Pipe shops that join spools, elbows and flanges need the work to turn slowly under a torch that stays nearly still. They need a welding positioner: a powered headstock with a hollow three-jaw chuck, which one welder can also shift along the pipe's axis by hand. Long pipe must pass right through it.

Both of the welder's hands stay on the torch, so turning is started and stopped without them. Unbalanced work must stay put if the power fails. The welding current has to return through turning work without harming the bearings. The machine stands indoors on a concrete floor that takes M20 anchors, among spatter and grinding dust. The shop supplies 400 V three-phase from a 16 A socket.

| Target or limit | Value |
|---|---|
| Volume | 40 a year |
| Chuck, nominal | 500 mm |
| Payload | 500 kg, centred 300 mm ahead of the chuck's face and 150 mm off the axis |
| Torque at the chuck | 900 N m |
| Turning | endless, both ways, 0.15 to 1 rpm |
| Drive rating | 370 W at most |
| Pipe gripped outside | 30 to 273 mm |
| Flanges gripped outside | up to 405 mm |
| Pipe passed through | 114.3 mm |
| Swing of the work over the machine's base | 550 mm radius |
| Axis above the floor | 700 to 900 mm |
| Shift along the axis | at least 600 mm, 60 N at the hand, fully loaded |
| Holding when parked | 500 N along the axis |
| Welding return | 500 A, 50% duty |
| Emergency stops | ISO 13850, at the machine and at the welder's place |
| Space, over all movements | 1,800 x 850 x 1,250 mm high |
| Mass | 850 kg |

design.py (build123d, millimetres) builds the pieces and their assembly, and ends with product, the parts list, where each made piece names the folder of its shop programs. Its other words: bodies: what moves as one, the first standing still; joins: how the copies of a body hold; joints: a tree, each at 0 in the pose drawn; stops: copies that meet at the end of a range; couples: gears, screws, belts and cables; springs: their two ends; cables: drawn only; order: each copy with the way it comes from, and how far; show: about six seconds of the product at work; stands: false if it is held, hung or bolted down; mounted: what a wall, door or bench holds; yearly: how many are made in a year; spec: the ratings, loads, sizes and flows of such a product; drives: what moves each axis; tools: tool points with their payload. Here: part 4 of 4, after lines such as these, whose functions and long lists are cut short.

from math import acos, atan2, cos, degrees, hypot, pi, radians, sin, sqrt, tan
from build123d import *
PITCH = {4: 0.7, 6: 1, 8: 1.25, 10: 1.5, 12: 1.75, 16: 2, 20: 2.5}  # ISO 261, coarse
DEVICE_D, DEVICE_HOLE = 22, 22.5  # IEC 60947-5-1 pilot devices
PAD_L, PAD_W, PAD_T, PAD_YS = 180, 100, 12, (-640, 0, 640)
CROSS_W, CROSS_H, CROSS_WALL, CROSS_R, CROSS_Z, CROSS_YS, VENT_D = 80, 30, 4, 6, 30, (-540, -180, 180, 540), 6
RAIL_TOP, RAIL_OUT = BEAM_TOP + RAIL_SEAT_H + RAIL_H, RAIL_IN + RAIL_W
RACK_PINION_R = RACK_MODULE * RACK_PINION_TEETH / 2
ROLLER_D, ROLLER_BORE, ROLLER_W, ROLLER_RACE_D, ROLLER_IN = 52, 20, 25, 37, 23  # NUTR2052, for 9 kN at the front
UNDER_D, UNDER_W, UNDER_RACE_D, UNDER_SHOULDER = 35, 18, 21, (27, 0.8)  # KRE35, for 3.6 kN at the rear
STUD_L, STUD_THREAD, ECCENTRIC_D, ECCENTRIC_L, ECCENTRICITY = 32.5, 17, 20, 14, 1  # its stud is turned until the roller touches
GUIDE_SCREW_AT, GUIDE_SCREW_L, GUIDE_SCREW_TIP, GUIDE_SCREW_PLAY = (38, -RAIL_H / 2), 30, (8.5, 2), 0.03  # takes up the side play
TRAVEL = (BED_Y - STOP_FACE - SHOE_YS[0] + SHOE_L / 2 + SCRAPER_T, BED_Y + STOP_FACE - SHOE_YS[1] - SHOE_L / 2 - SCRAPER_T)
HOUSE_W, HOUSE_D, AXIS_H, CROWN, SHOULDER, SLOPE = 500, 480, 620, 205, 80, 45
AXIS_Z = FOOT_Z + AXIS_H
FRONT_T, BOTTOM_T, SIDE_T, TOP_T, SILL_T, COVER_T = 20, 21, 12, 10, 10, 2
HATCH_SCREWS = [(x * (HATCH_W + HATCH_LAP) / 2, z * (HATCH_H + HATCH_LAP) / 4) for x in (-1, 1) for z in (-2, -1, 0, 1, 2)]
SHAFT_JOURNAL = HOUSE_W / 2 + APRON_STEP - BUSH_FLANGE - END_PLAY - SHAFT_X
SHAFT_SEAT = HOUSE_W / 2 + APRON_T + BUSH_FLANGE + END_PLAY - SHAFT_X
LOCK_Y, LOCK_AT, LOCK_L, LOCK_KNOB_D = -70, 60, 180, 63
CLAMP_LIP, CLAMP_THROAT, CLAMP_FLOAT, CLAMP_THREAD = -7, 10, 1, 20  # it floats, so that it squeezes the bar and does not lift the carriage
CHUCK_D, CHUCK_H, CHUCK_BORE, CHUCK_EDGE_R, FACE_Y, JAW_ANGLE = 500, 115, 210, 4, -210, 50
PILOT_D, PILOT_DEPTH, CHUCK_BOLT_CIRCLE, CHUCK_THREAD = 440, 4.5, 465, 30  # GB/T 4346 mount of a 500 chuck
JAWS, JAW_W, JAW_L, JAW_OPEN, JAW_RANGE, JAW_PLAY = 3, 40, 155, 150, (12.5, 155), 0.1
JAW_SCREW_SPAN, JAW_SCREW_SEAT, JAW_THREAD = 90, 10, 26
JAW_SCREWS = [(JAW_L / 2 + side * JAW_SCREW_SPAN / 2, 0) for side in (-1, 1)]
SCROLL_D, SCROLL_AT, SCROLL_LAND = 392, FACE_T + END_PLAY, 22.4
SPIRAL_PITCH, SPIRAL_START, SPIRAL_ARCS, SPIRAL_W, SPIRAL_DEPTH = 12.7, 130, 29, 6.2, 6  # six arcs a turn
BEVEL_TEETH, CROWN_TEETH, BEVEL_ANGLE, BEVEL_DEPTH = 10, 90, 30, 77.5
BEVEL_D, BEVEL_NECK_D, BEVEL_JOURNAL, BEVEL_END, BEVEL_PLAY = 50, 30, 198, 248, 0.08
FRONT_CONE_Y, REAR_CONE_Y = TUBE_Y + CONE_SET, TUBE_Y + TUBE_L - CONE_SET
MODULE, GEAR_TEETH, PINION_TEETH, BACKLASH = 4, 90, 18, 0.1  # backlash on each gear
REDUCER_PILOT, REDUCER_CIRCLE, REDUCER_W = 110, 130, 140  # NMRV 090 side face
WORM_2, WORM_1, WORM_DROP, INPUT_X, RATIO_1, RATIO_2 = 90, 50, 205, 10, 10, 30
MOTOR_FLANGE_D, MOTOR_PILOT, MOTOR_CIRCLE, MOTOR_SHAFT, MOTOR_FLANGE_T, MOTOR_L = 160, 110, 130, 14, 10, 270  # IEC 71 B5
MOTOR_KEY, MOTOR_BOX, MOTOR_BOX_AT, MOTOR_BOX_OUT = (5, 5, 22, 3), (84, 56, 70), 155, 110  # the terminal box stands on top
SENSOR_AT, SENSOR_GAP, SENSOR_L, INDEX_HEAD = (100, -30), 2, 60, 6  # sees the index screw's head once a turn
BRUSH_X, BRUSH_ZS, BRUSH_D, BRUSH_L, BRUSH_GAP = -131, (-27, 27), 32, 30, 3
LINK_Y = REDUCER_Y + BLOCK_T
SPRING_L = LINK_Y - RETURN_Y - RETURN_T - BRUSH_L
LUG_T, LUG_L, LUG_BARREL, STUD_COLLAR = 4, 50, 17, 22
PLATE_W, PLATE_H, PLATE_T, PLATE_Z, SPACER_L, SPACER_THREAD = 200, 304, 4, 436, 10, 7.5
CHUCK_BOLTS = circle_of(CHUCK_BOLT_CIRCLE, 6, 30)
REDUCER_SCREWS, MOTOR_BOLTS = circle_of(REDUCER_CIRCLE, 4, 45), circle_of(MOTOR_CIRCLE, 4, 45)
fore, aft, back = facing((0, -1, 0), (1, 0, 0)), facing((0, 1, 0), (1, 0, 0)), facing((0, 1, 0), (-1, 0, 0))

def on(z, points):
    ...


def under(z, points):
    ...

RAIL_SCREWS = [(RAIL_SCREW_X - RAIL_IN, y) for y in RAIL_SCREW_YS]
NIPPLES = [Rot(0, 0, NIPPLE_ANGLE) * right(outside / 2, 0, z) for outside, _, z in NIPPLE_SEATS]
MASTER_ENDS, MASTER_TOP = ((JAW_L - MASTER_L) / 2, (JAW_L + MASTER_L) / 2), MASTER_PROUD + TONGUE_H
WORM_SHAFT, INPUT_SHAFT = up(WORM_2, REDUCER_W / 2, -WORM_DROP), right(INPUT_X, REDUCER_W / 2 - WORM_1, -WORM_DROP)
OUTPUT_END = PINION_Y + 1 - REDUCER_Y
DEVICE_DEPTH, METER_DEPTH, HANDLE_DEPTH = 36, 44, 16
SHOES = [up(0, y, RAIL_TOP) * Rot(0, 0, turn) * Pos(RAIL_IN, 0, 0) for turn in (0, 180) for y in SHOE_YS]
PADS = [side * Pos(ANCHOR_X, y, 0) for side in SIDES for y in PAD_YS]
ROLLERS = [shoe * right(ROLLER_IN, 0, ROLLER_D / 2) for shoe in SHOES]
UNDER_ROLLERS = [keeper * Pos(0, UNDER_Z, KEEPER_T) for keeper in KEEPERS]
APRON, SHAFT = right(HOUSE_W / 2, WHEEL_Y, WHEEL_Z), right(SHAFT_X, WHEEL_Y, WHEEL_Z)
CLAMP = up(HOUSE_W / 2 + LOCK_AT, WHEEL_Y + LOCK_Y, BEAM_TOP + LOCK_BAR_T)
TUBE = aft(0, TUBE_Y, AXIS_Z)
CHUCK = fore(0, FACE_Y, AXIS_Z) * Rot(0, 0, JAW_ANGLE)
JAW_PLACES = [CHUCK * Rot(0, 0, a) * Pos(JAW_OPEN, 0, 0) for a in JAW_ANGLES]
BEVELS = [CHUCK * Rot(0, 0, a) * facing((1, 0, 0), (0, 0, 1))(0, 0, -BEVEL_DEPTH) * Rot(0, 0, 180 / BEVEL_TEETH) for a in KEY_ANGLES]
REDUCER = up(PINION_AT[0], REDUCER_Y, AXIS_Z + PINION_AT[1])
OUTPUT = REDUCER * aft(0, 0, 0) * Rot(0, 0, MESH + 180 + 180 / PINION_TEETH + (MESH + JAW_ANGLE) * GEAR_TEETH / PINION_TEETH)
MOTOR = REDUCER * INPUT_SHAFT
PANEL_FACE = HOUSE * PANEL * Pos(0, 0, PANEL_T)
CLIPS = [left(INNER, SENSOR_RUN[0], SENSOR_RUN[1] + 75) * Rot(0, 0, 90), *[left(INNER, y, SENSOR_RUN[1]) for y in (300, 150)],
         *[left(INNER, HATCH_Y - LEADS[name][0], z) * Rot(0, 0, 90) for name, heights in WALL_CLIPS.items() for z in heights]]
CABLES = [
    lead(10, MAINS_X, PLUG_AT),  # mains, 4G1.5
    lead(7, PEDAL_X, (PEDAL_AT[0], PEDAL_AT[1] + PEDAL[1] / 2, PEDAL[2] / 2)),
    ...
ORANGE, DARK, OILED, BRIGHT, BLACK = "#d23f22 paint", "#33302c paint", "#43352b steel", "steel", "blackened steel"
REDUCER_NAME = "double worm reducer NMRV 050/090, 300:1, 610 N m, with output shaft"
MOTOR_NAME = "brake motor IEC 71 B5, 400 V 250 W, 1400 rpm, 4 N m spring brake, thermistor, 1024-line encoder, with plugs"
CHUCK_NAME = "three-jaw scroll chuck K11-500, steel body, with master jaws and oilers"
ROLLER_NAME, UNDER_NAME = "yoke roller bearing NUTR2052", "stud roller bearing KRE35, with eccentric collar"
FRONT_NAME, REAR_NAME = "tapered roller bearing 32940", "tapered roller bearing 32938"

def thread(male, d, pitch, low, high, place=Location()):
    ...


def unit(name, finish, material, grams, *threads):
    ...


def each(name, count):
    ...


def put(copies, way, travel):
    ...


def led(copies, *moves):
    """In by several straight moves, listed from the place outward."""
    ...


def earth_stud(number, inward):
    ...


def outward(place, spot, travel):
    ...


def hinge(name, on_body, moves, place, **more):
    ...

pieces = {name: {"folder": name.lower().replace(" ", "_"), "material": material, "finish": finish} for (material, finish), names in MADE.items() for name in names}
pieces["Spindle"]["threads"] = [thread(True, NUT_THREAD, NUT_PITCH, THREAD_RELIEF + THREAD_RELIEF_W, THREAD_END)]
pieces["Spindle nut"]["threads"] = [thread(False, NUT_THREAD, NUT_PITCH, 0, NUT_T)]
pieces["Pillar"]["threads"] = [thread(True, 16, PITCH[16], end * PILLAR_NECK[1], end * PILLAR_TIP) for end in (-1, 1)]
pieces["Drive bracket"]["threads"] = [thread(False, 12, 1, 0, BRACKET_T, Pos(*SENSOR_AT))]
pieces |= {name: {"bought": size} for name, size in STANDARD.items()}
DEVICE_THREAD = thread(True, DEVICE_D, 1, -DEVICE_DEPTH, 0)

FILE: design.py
JAW_THREADS = [thread(False, 12, PITCH[12], -JAW_THREAD, 0, at) for at in on(MASTER_TOP, JAW_SCREWS)]
pieces |= {
    "Roller": unit(ROLLER_NAME, BRIGHT, "steel", 190),
    "Roller race": unit(ROLLER_NAME, BRIGHT, "steel", 130),
    "Under roller": unit(UNDER_NAME, BRIGHT, "steel", 80),
    "Roller stud": unit(UNDER_NAME, BRIGHT, "steel", 100, thread(True, 16, 1.5, -STUD_L, STUD_THREAD - STUD_L)),
    "Guide screw": unit("set screw M12 x 30 with brass tip", BLACK, "steel", 22, thread(True, 12, PITCH[12], GUIDE_SCREW_TIP[1] - GUIDE_SCREW_L, 0)),
    "Lifting eye": unit("eye bolt DIN 580 M20", "zinc steel", "steel", 450, thread(True, 20, 2.5, -30, 0)),
    "Grease nipple": unit("grease nipple DIN 71412 M8x1", "zinc steel", "steel", 4, thread(True, 8, 1, -6, 0)),
    "Blind grommet": unit("oval blind grommet 90 x 32 with pull tab, for 12 mm plate", "black rubber", "rubber EPDM", 15),
    "Bush": unit("flanged bronze bush 20 x 26 x 12", "bronze", "bronze", 28),
    "Wheel key": unit("parallel key DIN 6885 A 6 x 6 x 20", BRIGHT, "steel", 5),
    "Pinion key": unit("parallel key DIN 6885 A 10 x 8 x 45", BRIGHT, "steel", 27),
    "Handwheel": unit("handwheel DIN 950, 200 mm, with handle", "#2b2a27 paint", "cast iron", 2100),
    "Wheel washer": unit("shaft end washer 6.4 x 28 x 3", BLACK, "steel", 14),
    "Lock knob": unit("star knob screw, 63 across, M10 x 180", "black plastic", "steel", 160, thread(True, 10, 1.5, 3 - LOCK_L, 0)),
    "Front cup": unit(FRONT_NAME, BRIGHT, "steel", 3000),
    "Front cone": unit(FRONT_NAME, BRIGHT, "steel", 6500),
    "Rear cup": unit(REAR_NAME, BRIGHT, "steel", 2200),
    "Rear cone": unit(REAR_NAME, BRIGHT, "steel", 4500),
    "Shaft seal": unit("radial shaft seal DIN 3760 220 x 250 x 15", "black rubber", "rubber NBR", 220),
    "Chuck body": unit(CHUCK_NAME, OILED, "steel", 89000, *[thread(False, 16, PITCH[16], -CHUCK_THREAD, 0, at) for at in under(-CHUCK_H, CHUCK_BOLTS)]),
    "Scroll": unit(CHUCK_NAME, BRIGHT, "steel", 11000),
    "Bevel pinion": unit(CHUCK_NAME, BRIGHT, "steel", 1100),
    "Back cover": unit(CHUCK_NAME, BLACK, "steel", 11000),
    "Back cover screw": unit(CHUCK_NAME, BLACK, "steel", 13),
    "Dog screw": unit(CHUCK_NAME, BLACK, "steel", 5),
    "Oiler": unit(CHUCK_NAME, BLACK, "steel", 5),
    **{f"Master jaw {number}": unit(CHUCK_NAME, BLACK, "steel", 1500, *JAW_THREADS) for number in ("one", "two", "three")},

    "Reducer case": unit(REDUCER_NAME, "#3a5f9a paint", "aluminium", 9500, *[thread(False, 10, 1.5, -18, 0, fore(x, 0, z)) for x, z in REDUCER_SCREWS],
                         *[thread(False, 8, 1.25, 0, MOTOR_FLANGE_T, INPUT_SHAFT * at) for at in on(0, MOTOR_BOLTS)]),
    "Reducer output": unit(REDUCER_NAME, "bronze", "steel", 6200, thread(False, 12, 1.75, OUTPUT_END, OUTPUT_END + 28)),
    "Reducer worm": unit(REDUCER_NAME, BRIGHT, "steel", 2100),
    "Reducer input": unit(REDUCER_NAME, BRIGHT, "steel", 400),
    "Motor stator": unit(MOTOR_NAME, "#3a5f9a paint", "aluminium", 7000),
    "Motor rotor": unit(MOTOR_NAME, BRIGHT, "steel", 2300),
    "Index sensor": unit("inductive sensor M12 x 60, 24 V, 4 mm range, with plug", "chrome", "brass", 35, thread(True, 12, 1, 0, SENSOR_L)),
    "Brush": unit("copper-graphite brush 32 x 30 with sleeved 35 mm2 pigtail, 250 A", "#5a4034 plastic", "graphite", 130),
    "Cable lug": unit("tubular cable lug 70 mm2, M12", "copper", "copper", 45),
    "Pigtail lug": unit("tubular cable lug 35 mm2, M8", "copper", "copper", 15),
    "Cable clip": unit("self-adhesive cable clip 19 x 19, for cables to 7", "white plastic", "PA6", 1),
    "Earth lug": unit("ring terminal 2.5 mm2, M6", "copper", "copper", 2),
    "Return stud": unit("insulated feed-through terminal stud M12, 500 A", "copper", "copper", 150, thread(True, 24, 1.5, -14, 0),
                        thread(True, 12, 1.75, -STUD_COLLAR - 18, -STUD_COLLAR), thread(True, 12, 1.75, 16, 42)),
    "Mains gland": unit("cable gland M20 x 1.5", "grey plastic", "PA6", 12, thread(True, 20, 1.5, -SILL_T, 0)),
    "Pedal gland": unit("cable gland M16 x 1.5", "grey plastic", "PA6", 8, thread(True, 16, 1.5, -SILL_T, 0)),
    "Entry plate": unit("cable entry plate 200 x 44, IP54, with gripping membranes", "grey plastic", "PA6", 55),
    "Isolator": unit("isolator switch, 3 poles and earth terminal, 400 V 16 A, with rail clip and shaft", "grey plastic", "PA6", 160),
    "Isolator handle": unit("lockable isolator handle 22 mm, with door interlock", "red plastic", "PA6", 45, thread(True, DEVICE_D, 1, -HANDLE_DEPTH, 0)),
    "Spacer": unit("hexagon spacer M6 x 10, male and female", "zinc steel", "steel", 7, thread(True, 6, 1, -8, 0), thread(False, 6, 1, SPACER_L - SPACER_THREAD, SPACER_L)),
    "Inverter": unit("closed-loop vector inverter 400 V 370 W, 1.2 A peak, torque limit, safe torque off", "dark grey plastic", "PC-ABS V0", 1100),
    "DIN rail": unit("top-hat rail EN 60715 35 x 7.5, 184 long", "zinc steel", "steel", 65),
    "Upper DIN rail": unit("top-hat rail EN 60715 35 x 7.5, 116 long", "zinc steel", "steel", 40),
    "Breaker": unit("circuit breaker, 3 poles, 400 V C6 A, with rail clip", "white plastic", "PA6", 350),
    "Brake contactor": unit("contactor 400 V 6 A, 24 V coil, with brake rectifier and rail clip", "grey plastic", "PA6", 240),
    "Power supply": unit("power supply 400 V to 24 V 2.5 A, with rail clip", "grey plastic", "PC", 400),
    "Safety relay": unit("two-channel safety relay 24 V, with rail clip", "yellow plastic", "PC", 190),
    "Terminal block": unit("pluggable terminal block, 3 x 14 ways, with rail clip", "grey plastic", "PA6", 220),
    "Speed readout": unit("panel tachometer 96 x 24, 24 V, snap-in", "dark grey plastic", "ABS", 110),
    "Weld timer": unit("panel timer and counter 96 x 24, 24 V, snap-in", "dark grey plastic", "ABS", 110),
    "Speed knob": unit("panel potentiometer 22 mm, 10 k, with knob", "black plastic", "PA6", 35, DEVICE_THREAD),
    "Direction switch": unit("selector switch 22 mm, 3 positions, 24 V", "stainless steel", "stainless steel", 45, DEVICE_THREAD),
    "Push button": unit("push button 22 mm, 24 V", "stainless steel", "stainless steel", 40, DEVICE_THREAD),
    "Stop button": unit("emergency stop button 22 mm, 2 NC, 24 V, with plug", "red plastic", "PA6", 50, DEVICE_THREAD),
    "Device nut": unit("ring nut M22 x 1", "black plastic", "PA6", 2, thread(False, DEVICE_D, 1, 0, 5)),
    "Fan": unit("axial fan 120 x 25, 24 V 4 W, with plug", "black plastic", "PBT", 160),
    "Mains plug": unit("mains plug IEC 60309, 400 V 16 A, 3P+PE", "red plastic", "PA6", 160),
    "Foot switch": unit("two-way foot switch with hood, 24 V, wired for a stop button", "dark grey paint", "aluminium", 1700),
}

X, Y, Z = Vector(1, 0, 0), Vector(0, 1, 0), Vector(0, 0, 1)
MASTERS = ["Master jaw one-1", "Master jaw two-1", "Master jaw three-1"]
UPPER_UNITS, LOWER_UNITS = ["Brake contactor-1", "Breaker-1"], ["Terminal block-1", "Safety relay-1", "Power supply-1", "Isolator-1"]
PANEL_DEVICES = ["Stop button-1", "Speed knob-1", "Direction switch-1", "Push button-1", "Push button-2"]
PANEL_OUT, NIPPLE_OUT = PANEL_FACE.z_axis.direction, (TUBE * NIPPLES[0]).z_axis.direction
JAW_OUT = [at.x_axis.direction for at in JAW_PLACES]
OVER_SILL = (130 * Z, HOUSE_D * Y)
CHUCK_PARTS = ["Chuck body-1", *each("Oiler", 2), *each("Dog screw", 3), "Back cover-1", *each("Back cover screw", 6)]
SCROLL_RATIO = CROWN_TEETH / BEVEL_TEETH
KEY_TURN = 360 * SCROLL_RATIO / SPIRAL_PITCH  # degrees of the key to a millimetre of the jaws
WHEEL_TURN = degrees(1 / RACK_PINION_R)  # degrees of the handwheel to a millimetre of travel

bodies = {
    "bed": [],  # it also takes plug and foot switch, which lie loose on the floor
    "carriage": [
        "Saddle-1", *each("Shoe", 4), *each("Shoe screw", 16), *each("Roller race", 4), *each("Roller pin", 4), *each("Keeper", 4), *each("Keeper screw", 12),
        *each("Roller stud", 4), *each("Stud washer", 4), *each("Stud nut", 4), *each("Guide screw", 4), *each("Guide nut", 4), *each("Scraper", 8), *each("Scraper screw", 16),
        "Bottom plate-1", "Front plate-1", "Left side plate-1", "Right side plate-1", "Top plate-1", "Bulkhead-1", "Bulkhead roof-1", *each("Gusset", 3), "Sill-1",
        "Eye boss-1", "Lifting eye-1", "Blind grommet-1", *each("Foot dowel", 2), *each("Foot washer", 6), *each("Foot bolt", 6),
        "Apron-1", *each("Bush", 2), *each("Apron screw", 3),
        "Bearing tube-1", *each("Tube screw", 12), *each("Grease nipple", 2), "Front cup-1", "Rear cup-1", "Front cap-1", "Rear cap-1", *each("Shaft seal", 2),
        *each("Cap screw", 6), *each("Rear cap screw", 12), *each("Pillar", 3), *each("Pillar washer", 6), *each("Pillar nut", 6), "Drive bracket-1",
        "Reducer case-1", *each("Reducer screw", 4), "Motor stator-1", *each("Motor bolt", 4), "Index sensor-1", "Sensor nut-1",
        "Brush block-1", *each("Block washer", 2), *each("Block screw", 2), *each("Brush holder", 2), *each("Brush", 2), *each("Brush spring", 2), "Brush link-1",
        *each("Link screw", 2), *each("Pigtail lug", 2), *each("Pigtail bolt", 2), *each("Pigtail nut", 2), *each("Cable lug", 2), "Lug bolt-1", *each("Lug nut", 3), "Return stud-1",
        "Mains gland-1", "Pedal gland-1", "Entry plate-1", *each("Entry screw", 2), "Isolator handle-1",
        *each("Earth lug", 7), *each("Earth washer", 4), *each("Earth screw", 4), *each("Earth stud", 3), *each("Earth nut", 3), *each("Cable clip", len(CLIPS)),
        *each("Spacer", 4), "Electrics plate-1", *each("Plate screw", 4), "Inverter-1", "DIN rail-1", "Upper DIN rail-1", *each("Unit screw", 8), *UPPER_UNITS, *LOWER_UNITS,
        "Control panel-1", *each("Panel screw", 4), "Speed readout-1", "Weld timer-1", *PANEL_DEVICES, *each("Device nut", 6),
        "Rear cover-1", "Tail tube-1", *each("Cover screw", 8), "Fan-1", *each("Fan screw", 4), *each("Fan nut", 4),
        "Hatch gasket-1", "Hatch cover-1", *each("Hatch screw", len(HATCH_SCREWS)), "Inspection cover-1", *each("Inspection screw", 4)],
    **{f"roller {k + 1}": [f"Roller-{k + 1}"] for k in range(4)},
    **{f"under roller {k + 1}": [f"Under roller-{k + 1}"] for k in range(4)},
    "handwheel": ["Traverse pinion-1", "Wheel key-1", "Handwheel-1", "Wheel washer-1", "Wheel screw-1"],
    "clamp": ["Lock clamp-1"],
    "lock": ["Lock knob-1"],
    "spindle": [
        "Spindle-1", "Front cone-1", "Rear cone-1", "Seal sleeve-1", *each("Spindle nut", 2), "Ring gear-1", *each("Gear screw", 12), "Gear dowel-1",
        "Return ring-1", *each("Ring screw", 6), "Index screw-1", "Chuck flange-1", *each("Flange screw", 8), "Flange dowel-1", *CHUCK_PARTS, *each("Chuck bolt", 6)],
    "scroll": ["Scroll-1"],
    **{f"bevel {k + 1}": [f"Bevel pinion-{k + 1}"] for k in range(JAWS)},
    **{f"jaw {k + 1}": [MASTERS[k], f"Top jaw-{k + 1}", f"Jaw screw-{2 * k + 1}", f"Jaw screw-{2 * k + 2}"] for k in range(JAWS)},
    "pinion": ["Reducer output-1", "Pinion key-1", "Drive pinion-1", "End washer-1", "Pinion bolt-1"],
    "worm": ["Reducer worm-1"],
    "rotor": ["Motor rotor-1", "Reducer input-1"],
}

# Screws in spindle, chuck and drive go in with thread locker; the caps with a film of sealant.
# Rail seats, the housing's foot and the bearing tube's seat are milled after welding. The welds are MAG fillets, whose beads are not drawn
joins = [
    *[[pad, f"Bed beam-{k // len(PAD_YS) + 1}", "weld"] for k, pad in enumerate(each("Foot pad", len(PADS)))],
    *[[f"Beam cap-{k + 1}", f"Bed beam-{k % 2 + 1}", "weld"] for k in range(4)],
    *[[tube, beam, "weld"] for tube in each("Cross tube", len(CROSS_YS)) for beam in each("Bed beam", 2)],
    *[[f"Rail seat-{k}", f"Bed beam-{k}", "weld"] for k in (1, 2)], ["Lock bar-1", "Bed beam-1", "weld"],
    *[[plate, side, "weld"] for plate in ("Bottom plate-1", "Front plate-1", "Top plate-1", "Sill-1") for side in ("Left side plate-1", "Right side plate-1")],
    *[[piece, "Bottom plate-1", "weld"] for piece in ("Front plate-1", "Sill-1", "Bulkhead-1", *each("Gusset", 3))],
    *[[piece, "Top plate-1", "weld"] for piece in ("Front plate-1", "Eye boss-1")],
    *[[piece, "Right side plate-1", "weld"] for piece in ("Gusset-1", "Gusset-2")],
    *[[piece, "Left side plate-1", "weld"] for piece in ("Gusset-3", "Bulkhead-1", "Bulkhead roof-1")],
    *[[piece, "Front plate-1", "weld"] for piece in ("Bulkhead-1", "Bulkhead roof-1")],
    ["Bulkhead roof-1", "Bulkhead-1", "weld"], ["Tail tube-1", "Rear cover-1", "weld"],
    *[[pin, "Saddle-1", "press"] for pin in each("Foot dowel", 2)],
    *[[bush, "Apron-1", "press"] for bush in each("Bush", 2)],
    ["Front cone-1", "Spindle-1", "press"], ["Flange dowel-1", "Spindle-1", "press"], ["Gear dowel-1", "Spindle-1", "press"],
    ["Shaft seal-1", "Front cap-1", "press"], ["Shaft seal-2", "Rear cap-1", "press"],
    *[[name, rail, "clamp"] for rail, names in (("Upper DIN rail-1", UPPER_UNITS), ("DIN rail-1", LOWER_UNITS)) for name in names],
    ["Hatch gasket-1", "Left side plate-1", "glue"],
    *[[meter, "Control panel-1", "snap"] for meter in ("Speed readout-1", "Weld timer-1")],
    ["Blind grommet-1", "Right side plate-1", "snap"],
    *[[clip, "Right side plate-1", "glue"] for clip in each("Cable clip", len(CLIPS))],
]

LOCKED = ["Lock knob-1", "Lock bar-1"]
joints = [
    {"name": "lock", "type": "screw", "on": "clamp", "moves": "lock", "at": list(CLAMP.position), "axis": [0, 0, 1], "pitch": PITCH[10], "range": [0, 20 * 360], "comes_out": True,
     "holds_by": LOCKED},
    {"name": "clamp", "type": "slide", "on": "carriage", "moves": "clamp", "at": list(CLAMP.position), "axis": [0, 0, 1], "range": [-CLAMP_FLOAT, 0], "after": {"lock": 360}, "holds_by": LOCKED},
    {"name": "traverse", "type": "slide", "on": "bed", "moves": "carriage", "at": [0, HOUSE_D / 2, RAIL_TOP], "axis": [0, 1, 0], "range": list(TRAVEL)},
    hinge("handwheel", "carriage", "handwheel", SHAFT * Pos(0, 0, (SHAFT_JOURNAL + SHAFT_SEAT) / 2), range=[-TRAVEL[1] * WHEEL_TURN, -TRAVEL[0] * WHEEL_TURN], after={"lock": 360},
          holds_by=LOCKED),
    *[hinge(f"roller {k + 1}", "carriage", f"roller {k + 1}", at * Pos(0, 0, ROLLER_W / 2)) for k, at in enumerate(ROLLERS)],
    *[hinge(f"under roller {k + 1}", "carriage", f"under roller {k + 1}", at * Pos(0, 0, UNDER_W / 2)) for k, at in enumerate(UNDER_ROLLERS)],
    hinge("spindle", "carriage", "spindle", aft(0, (FRONT_CONE_Y + REAR_CONE_Y) / 2, AXIS_Z)),
    hinge("pinion", "carriage", "pinion", OUTPUT * Pos(0, 0, REDUCER_W / 2)),
    hinge("worm", "carriage", "worm", REDUCER * WORM_SHAFT * Pos(0, 0, WORM_DROP / 2)),
    hinge("rotor", "carriage", "rotor", MOTOR * Pos(0, 0, -MOTOR_BOX_AT)),
    # The key is a loose hand tool, so this joint turns its socket; 300 N m there grip with 75 kN when oiled and 45 dry
    hinge("chuck key", "spindle", "bevel 1", BEVELS[0] * Pos(0, 0, BEVEL_JOURNAL), range=[(r - JAW_OPEN) * KEY_TURN for r in JAW_RANGE]),
    hinge("scroll", "spindle", "scroll", CHUCK * Pos(0, 0, -SCROLL_AT - SCROLL_LAND / 2)),
    *[hinge(f"bevel {k + 1}", "spindle", f"bevel {k + 1}", BEVELS[k] * Pos(0, 0, BEVEL_JOURNAL)) for k in (1, 2)],
    # The jaws grip from 25 to 310 diameter, and to 500 turned round; the range leaves out their way out of the scroll
    *[{"name": f"jaw {k + 1}", "type": "slide", "on": "spindle", "moves": f"jaw {k + 1}", "at": list(at.position), "axis": list(JAW_OUT[k]),
       "range": [r - JAW_OPEN for r in JAW_RANGE], "comes_out": True} for k, at in enumerate(JAW_PLACES)],
]

couples = [
    {"follows": "traverse", "drive": "handwheel", "ratio": -1 / WHEEL_TURN, "between": ["Rack-1", "Traverse pinion-1"]},
    *[{"follows": f"{name.lower()} {k + 1}", "drive": "traverse", "friction": True, "between": [f"{name}-{k + 1}", ("Rack rail-1", "Rail-1")[k // 2]]}
      for name in ("Roller", "Under roller") for k in range(4)],
    {"follows": "pinion", "drive": "spindle", "ratio": -GEAR_TEETH / PINION_TEETH, "between": ["Drive pinion-1", "Ring gear-1"]},
    {"follows": "worm", "drive": "pinion", "ratio": RATIO_2, "between": ["Reducer worm-1", "Reducer output-1"], "unit": True},
    {"follows": "rotor", "drive": "worm", "ratio": RATIO_1, "between": ["Reducer input-1", "Reducer worm-1"], "unit": True},
    {"follows": "scroll", "drive": "chuck key", "ratio": -1 / SCROLL_RATIO, "between": ["Scroll-1", "Bevel pinion-1"]},
    *[{"follows": f"bevel {k}", "drive": "scroll", "ratio": -SCROLL_RATIO, "between": [f"Bevel pinion-{k}", "Scroll-1"]} for k in (2, 3)],
    *[{"follows": f"jaw {k + 1}", "drive": "scroll", "ratio": -SPIRAL_PITCH / 360, "between": [MASTERS[k], "Scroll-1"]} for k in range(JAWS)],
]


def shoe_steps(k):
    """One shoe with its rollers, built on the bench."""
    out, along = SHOES[k].x_axis.direction, SHOES[k].y_axis.direction

    def its(name, count=1):
        return each(name, 4 * count)[k * count:(k + 1) * count]
    return [{"put": its("Shoe")}, put(its("Roller") + its("Roller race"), Z, 60), put(its("Roller pin"), out, 70),
            {"group": f"keeper {k + 1}", "steps": [
                {"put": its("Keeper")}, put(its("Under roller") + its("Roller stud"), out, 40), put(its("Stud washer"), -out, 30), put(its("Stud nut"), -out, 30),
                put(its("Guide screw"), -out, 30), put(its("Guide nut"), -out, 30)]},
            put(f"@keeper {k + 1}", -out, 40), put(its("Keeper screw", 3), -out, 40),
            *[step for end, way in enumerate((-along, along)) for step in (put(its("Scraper", 2)[end], way, 20), put(its("Scraper screw", 4)[2 * end:2 * end + 2], way, 20))]]


order = [
    {"put": ["Bed beam-1"]}, put(each("Cross tube", len(CROSS_YS)), -X, 60), put("Bed beam-2", -X, 60),
    put(each("Beam cap", 4)[:2], -Y, 30), put(each("Beam cap", 4)[2:], Y, 30), put(each("Foot pad", 6)[:3], X, 200), put(each("Foot pad", 6)[3:], -X, 200),
    put([*each("Rail seat", 2), "Lock bar-1"], Z, 40),
    *[step for k in range(1, len(PADS) + 1) for step in ({"group": f"leveller {k}", "steps": [{"put": [f"Levelling screw-{k}"]}, put(f"Levelling nut-{k}", -Z, 30)]}, put(f"@leveller {k}", Z, 40))],
    put(["Rack rail-1", "Rail-1"], Z, 60), put(each("Rail screw", 2 * len(RAIL_SCREWS)), Z, 60), put("Rack-1", X, 60), put(each("Rack screw", 5), X, 60),
    {"group": "saddle", "steps": [
        {"put": ["Saddle-1"]}, put(each("Foot dowel", 2), Z, 30),
        *[step for k in range(4) for step in ({"group": f"shoe {k + 1}", "steps": shoe_steps(k)}, put(f"@shoe {k + 1}", -Z, 60))], put(each("Shoe screw", 16), -Z, 110)]},
    put("@saddle", Y, 700), put(each("End stop", 4), Z, 60), put(each("Stop screw", 8), Z, 60),
    {"group": "housing", "steps": [
        {"put": ["Bottom plate-1"]}, put("Front plate-1", -Y, 60), put("Right side plate-1", X, 60), put("Left side plate-1", -X, 60),
        put("Bulkhead-1", Z, 800), put("Bulkhead roof-1", Z, 400), put(each("Gusset", 3), Z, 800), put("Sill-1", Y, 60),
        {"group": "top", "steps": [{"put": ["Top plate-1"]}, put("Eye boss-1", -Z, 40)]}, put("@top", Z, 120)]},
    put("@housing", Z, 100),
    *[step for name in ("Foot washer", "Foot bolt") for step in (led(f"{name}-1", 80 * Z, -120 * X), led(each(name, 6)[1:3], *OVER_SILL), led(each(name, 6)[3:], *OVER_SILL))],
    led("Entry plate-1", -10 * X, 30 * Z, -200 * X), put(each("Entry screw", 2), -X, 200),
    *[put(each(name, 4)[1:], -X, 200) for name in ("Earth lug", "Earth washer", "Earth screw")],
    put(each("Spacer", 4), -X, 200), put(each("Cable clip", len(CLIPS)), -X, 30),
    {"group": "electrics", "steps": [{"put": ["Electrics plate-1"]}, put(["Inverter-1", "DIN rail-1", "Upper DIN rail-1"], -X, 30), put(each("Unit screw", 8), -X, 160),
                                     *[put(name, Y, 200) for name in UPPER_UNITS + LOWER_UNITS], *earth_stud(1, -X)]},
    put("@electrics", -X, 180), put(each("Plate screw", 4), -X, 180),
    put(["Return stud-1", "Mains gland-1", "Pedal gland-1"], Y, 60), put("Lug nut-3", Y, 40),
    *[led(copies, -30 * Y, *OVER_SILL) for copies in (["Earth lug-1", "Cable lug-2"], "Earth washer-1", ["Earth screw-1", "Lug nut-2"])],
    {"group": "cartridge", "steps": [
        {"put": ["Bearing tube-1"]}, put("Front cup-1", -Y, 80), put("Rear cup-1", Y, 80), put("Grease nipple-1", NIPPLE_OUT, 20),
        {"group": "spindle", "steps": [
            {"put": ["Spindle-1"]}, put("Flange dowel-1", -Y, 50), put("Gear dowel-1", Y, 30),
            {"group": "front cap", "steps": [{"put": ["Front cap-1"]}, put("Shaft seal-1", Y, 30)]}, put("@front cap", Y, 340), put("Front cone-1", Y, 320)]},
        put("@spindle", -Y, 340), put(each("Cap screw", 6), -Y, 80),
        put("Rear cone-1", Y, 140), put("Seal sleeve-1", Y, 100), put("Spindle nut-1", Y, 70), put("Spindle nut-2", Y, 50)]},
    put("@cartridge", -Y, 340), put(each("Tube screw", 12), -Y, 120), led("Grease nipple-2", 20 * NIPPLE_OUT, 300 * Y),
    {"group": "rear cap", "steps": [{"put": ["Rear cap-1"]}, put("Shaft seal-2", -Y, 30), put(each("Pillar", 3), Y, 50),
                                    put(each("Pillar washer", 3), -Y, 30), put(each("Pillar nut", 3), -Y, 30)]},
    put("@rear cap", Y, 300), put(each("Rear cap screw", 12), Y, 60),
    {"group": "gear", "steps": [{"put": ["Ring gear-1"]}, put("Return ring-1", Y, 40), put([*each("Ring screw", 6), "Index screw-1"], Y, 50)]},
    put("@gear", Y, 250), put(each("Gear screw", 12), Y, 70),
    {"group": "drive", "steps": [
        {"put": ["Reducer case-1", "Reducer output-1", "Reducer worm-1", "Reducer input-1"]}, put(["Motor stator-1", "Motor rotor-1"], -X, 40),
        *[led(f"Motor bolt-{k + 1}", -22 * X, outward(MOTOR, at, 120)) for k, at in enumerate(MOTOR_BOLTS)],
        put("Drive bracket-1", -Y, 100), put(each("Reducer screw", 4), -Y, 50), put("Pinion key-1", OUTPUT.x_axis.direction, 20),
        put("Drive pinion-1", -Y, 70), put("End washer-1", -Y, 20), put("Pinion bolt-1", -Y, 40)]},
    put("@drive", Y, 270), put(each("Pillar washer", 6)[3:], Y, 30), put(each("Pillar nut", 6)[3:], Y, 30), put("Index sensor-1", Y, 50), put("Sensor nut-1", Y, 50),
    put("Brush block-1", Y, 160), put(each("Block washer", 2), Y, 30), put(each("Block screw", 2), Y, 70),
    put(each("Brush holder", 2), Y, 70), put(each("Brush", 2), Y, 70), put(each("Brush spring", 2), Y, 50),
    {"group": "link", "steps": [{"put": ["Brush link-1"]}, put("Cable lug-1", Y, 20), put("Lug bolt-1", Y, 40), put(["Lug nut-1", *each("Pigtail bolt", 2)], -Y, 30)]},
    put("@link", Y, 130), put(each("Link screw", 2), Y, 40), put(each("Pigtail lug", 2), Y, 30), put(each("Pigtail nut", 2), Y, 30),
    put("Chuck flange-1", -Y, 60), put(each("Flange screw", 8), -Y, 50),
    {"group": "chuck", "steps": [{"put": [*CHUCK_PARTS, "Scroll-1", *each("Bevel pinion", JAWS), *MASTERS]}, put(each("Top jaw", 3), -Y, 30), put(each("Jaw screw", 6), -Y, 110)]},
    put("@chuck", -Y, 60), *[led(f"Chuck bolt-{k + 1}", 48 * Y, outward(CHUCK, at, 60), -280 * Y) for k, at in enumerate(CHUCK_BOLTS)],
    {"group": "apron", "steps": [{"put": ["Apron-1"]}, put("Bush-1", -X, 40), put("Bush-2", X, 30), put("Traverse pinion-1", -X, 120)]},
    put("@apron", X, 100), put(each("Apron screw", 3), X, 90), put("Lock clamp-1", X, 50), put("Lock knob-1", Z, 170),
    put("Wheel key-1", Y, 20), put("Handwheel-1", X, 50), put("Wheel washer-1", X, 20), put("Wheel screw-1", X, 30),
    {"group": "panel", "steps": [{"put": ["Control panel-1"]}, put(["Speed readout-1", "Weld timer-1", *PANEL_DEVICES], PANEL_OUT, 60), put(each("Device nut", 5), -PANEL_OUT, 50)]},
    put("@panel", PANEL_OUT, 70), put(each("Panel screw", 4), PANEL_OUT, 30),
    {"group": "cover", "steps": [{"put": ["Rear cover-1"]}, put("Tail tube-1", -Y, 30), put("Fan-1", -Y, 30), put(each("Fan screw", 4), Y, 50), put(each("Fan nut", 4), -Y, 20), *earth_stud(2, -Y)]},
    {"group": "hatch", "steps": [{"put": ["Hatch cover-1"]}, put("Isolator handle-1", -X, 30), put("Device nut-6", X, 30), *earth_stud(3, X)]},
    put(["Hatch gasket-1", "Inspection cover-1"], -X, 20), put("@hatch", -X, 40), put([*each("Hatch screw", len(HATCH_SCREWS)), *each("Inspection screw", 4)], -X, 30),
    put("@cover", Y, 200), put(each("Cover screw", 8), Y, 30), put("Blind grommet-1", X, 30), put("Lifting eye-1", Z, 50),
    {"group": "foot switch", "steps": [{"put": ["Foot switch-1"]}, put("Stop button-2", Z, 50), led("Device nut-7", -40 * Z, -80 * Y)]},
    put("@foot switch", Z, 60), put("Mains plug-1", Z, 60),
]

PAYLOAD_KG, PAYLOAD_AT = 500, [150, FACE_Y - 300, AXIS_Z]  # 300 ahead of the face and 150 off the axis
product = {
    "name": "Welding positioner headstock with a 500 mm three-jaw chuck",
    "yearly": 40,
    "pieces": pieces,
    "bodies": bodies,
    "joins": joins,
    "joints": joints,
    "stops": [{"joint": "traverse", "at": TRAVEL[0], "between": ["Scraper-1", "End stop-1"]}, {"joint": "traverse", "at": TRAVEL[1], "between": ["Scraper-4", "End stop-2"]},
              *[{"joint": "clamp", "at": end, "between": ["Lock clamp-1", "Lock bar-1"]} for end in (-CLAMP_FLOAT, 0)]],
    "couples": couples,
    "springs": [{"copy": f"Brush spring-{k + 1}", "from": ["carriage", [BRUSH_X, LINK_Y - SPRING_L, AXIS_Z - z]], "to": ["carriage", [BRUSH_X, LINK_Y, AXIS_Z - z]]} for k, z in enumerate(BRUSH_ZS)],
    "cables": CABLES,
    # 1.7 N m x 1,500 x 0.48 give 1,220 N m; the inverter's full current gives 1,800, which is 360 of the reducer's 610. 1 rpm at 54 Hz.
    "drives": [{"joint": "spindle", "by": ["Motor stator-1", "Motor rotor-1"], "rated": 900, "peak": 1800, "speed": 6, "brake": True}],
    "tools": [{"on": "Chuck body-1", "at": PAYLOAD_AT, "payload_kg": PAYLOAD_KG}],
    "order": order,
    "show": [
        {"move": {"lock": 360}, "seconds": 0.4},
        {"move": {"handwheel": 360 * WHEEL_TURN}, "seconds": 1.2},
        {"move": {"lock": 0, "chuck key": -66 * KEY_TURN}, "seconds": 1.4},
        {"move": {"spindle": 360}, "seconds": 3.5, "steady": True},
    ],
    "stands": False,  # empty it stands at 25 degrees; with work at the front of the bed it needs its anchors
    "mounted": each("Foot pad", len(PADS)),
    "spec": {
        "grams": 700000,
        "volts": 400, "watts": 370,
        "loads": [{"on": "Chuck body-1", "newtons": 9.81 * PAYLOAD_KG, "way": [0, 0, -1], "at": PAYLOAD_AT}, {"joint": "spindle", "newton_metres": 900},
                  {"joint": "chuck key", "newton_metres": 300}],
    },
}
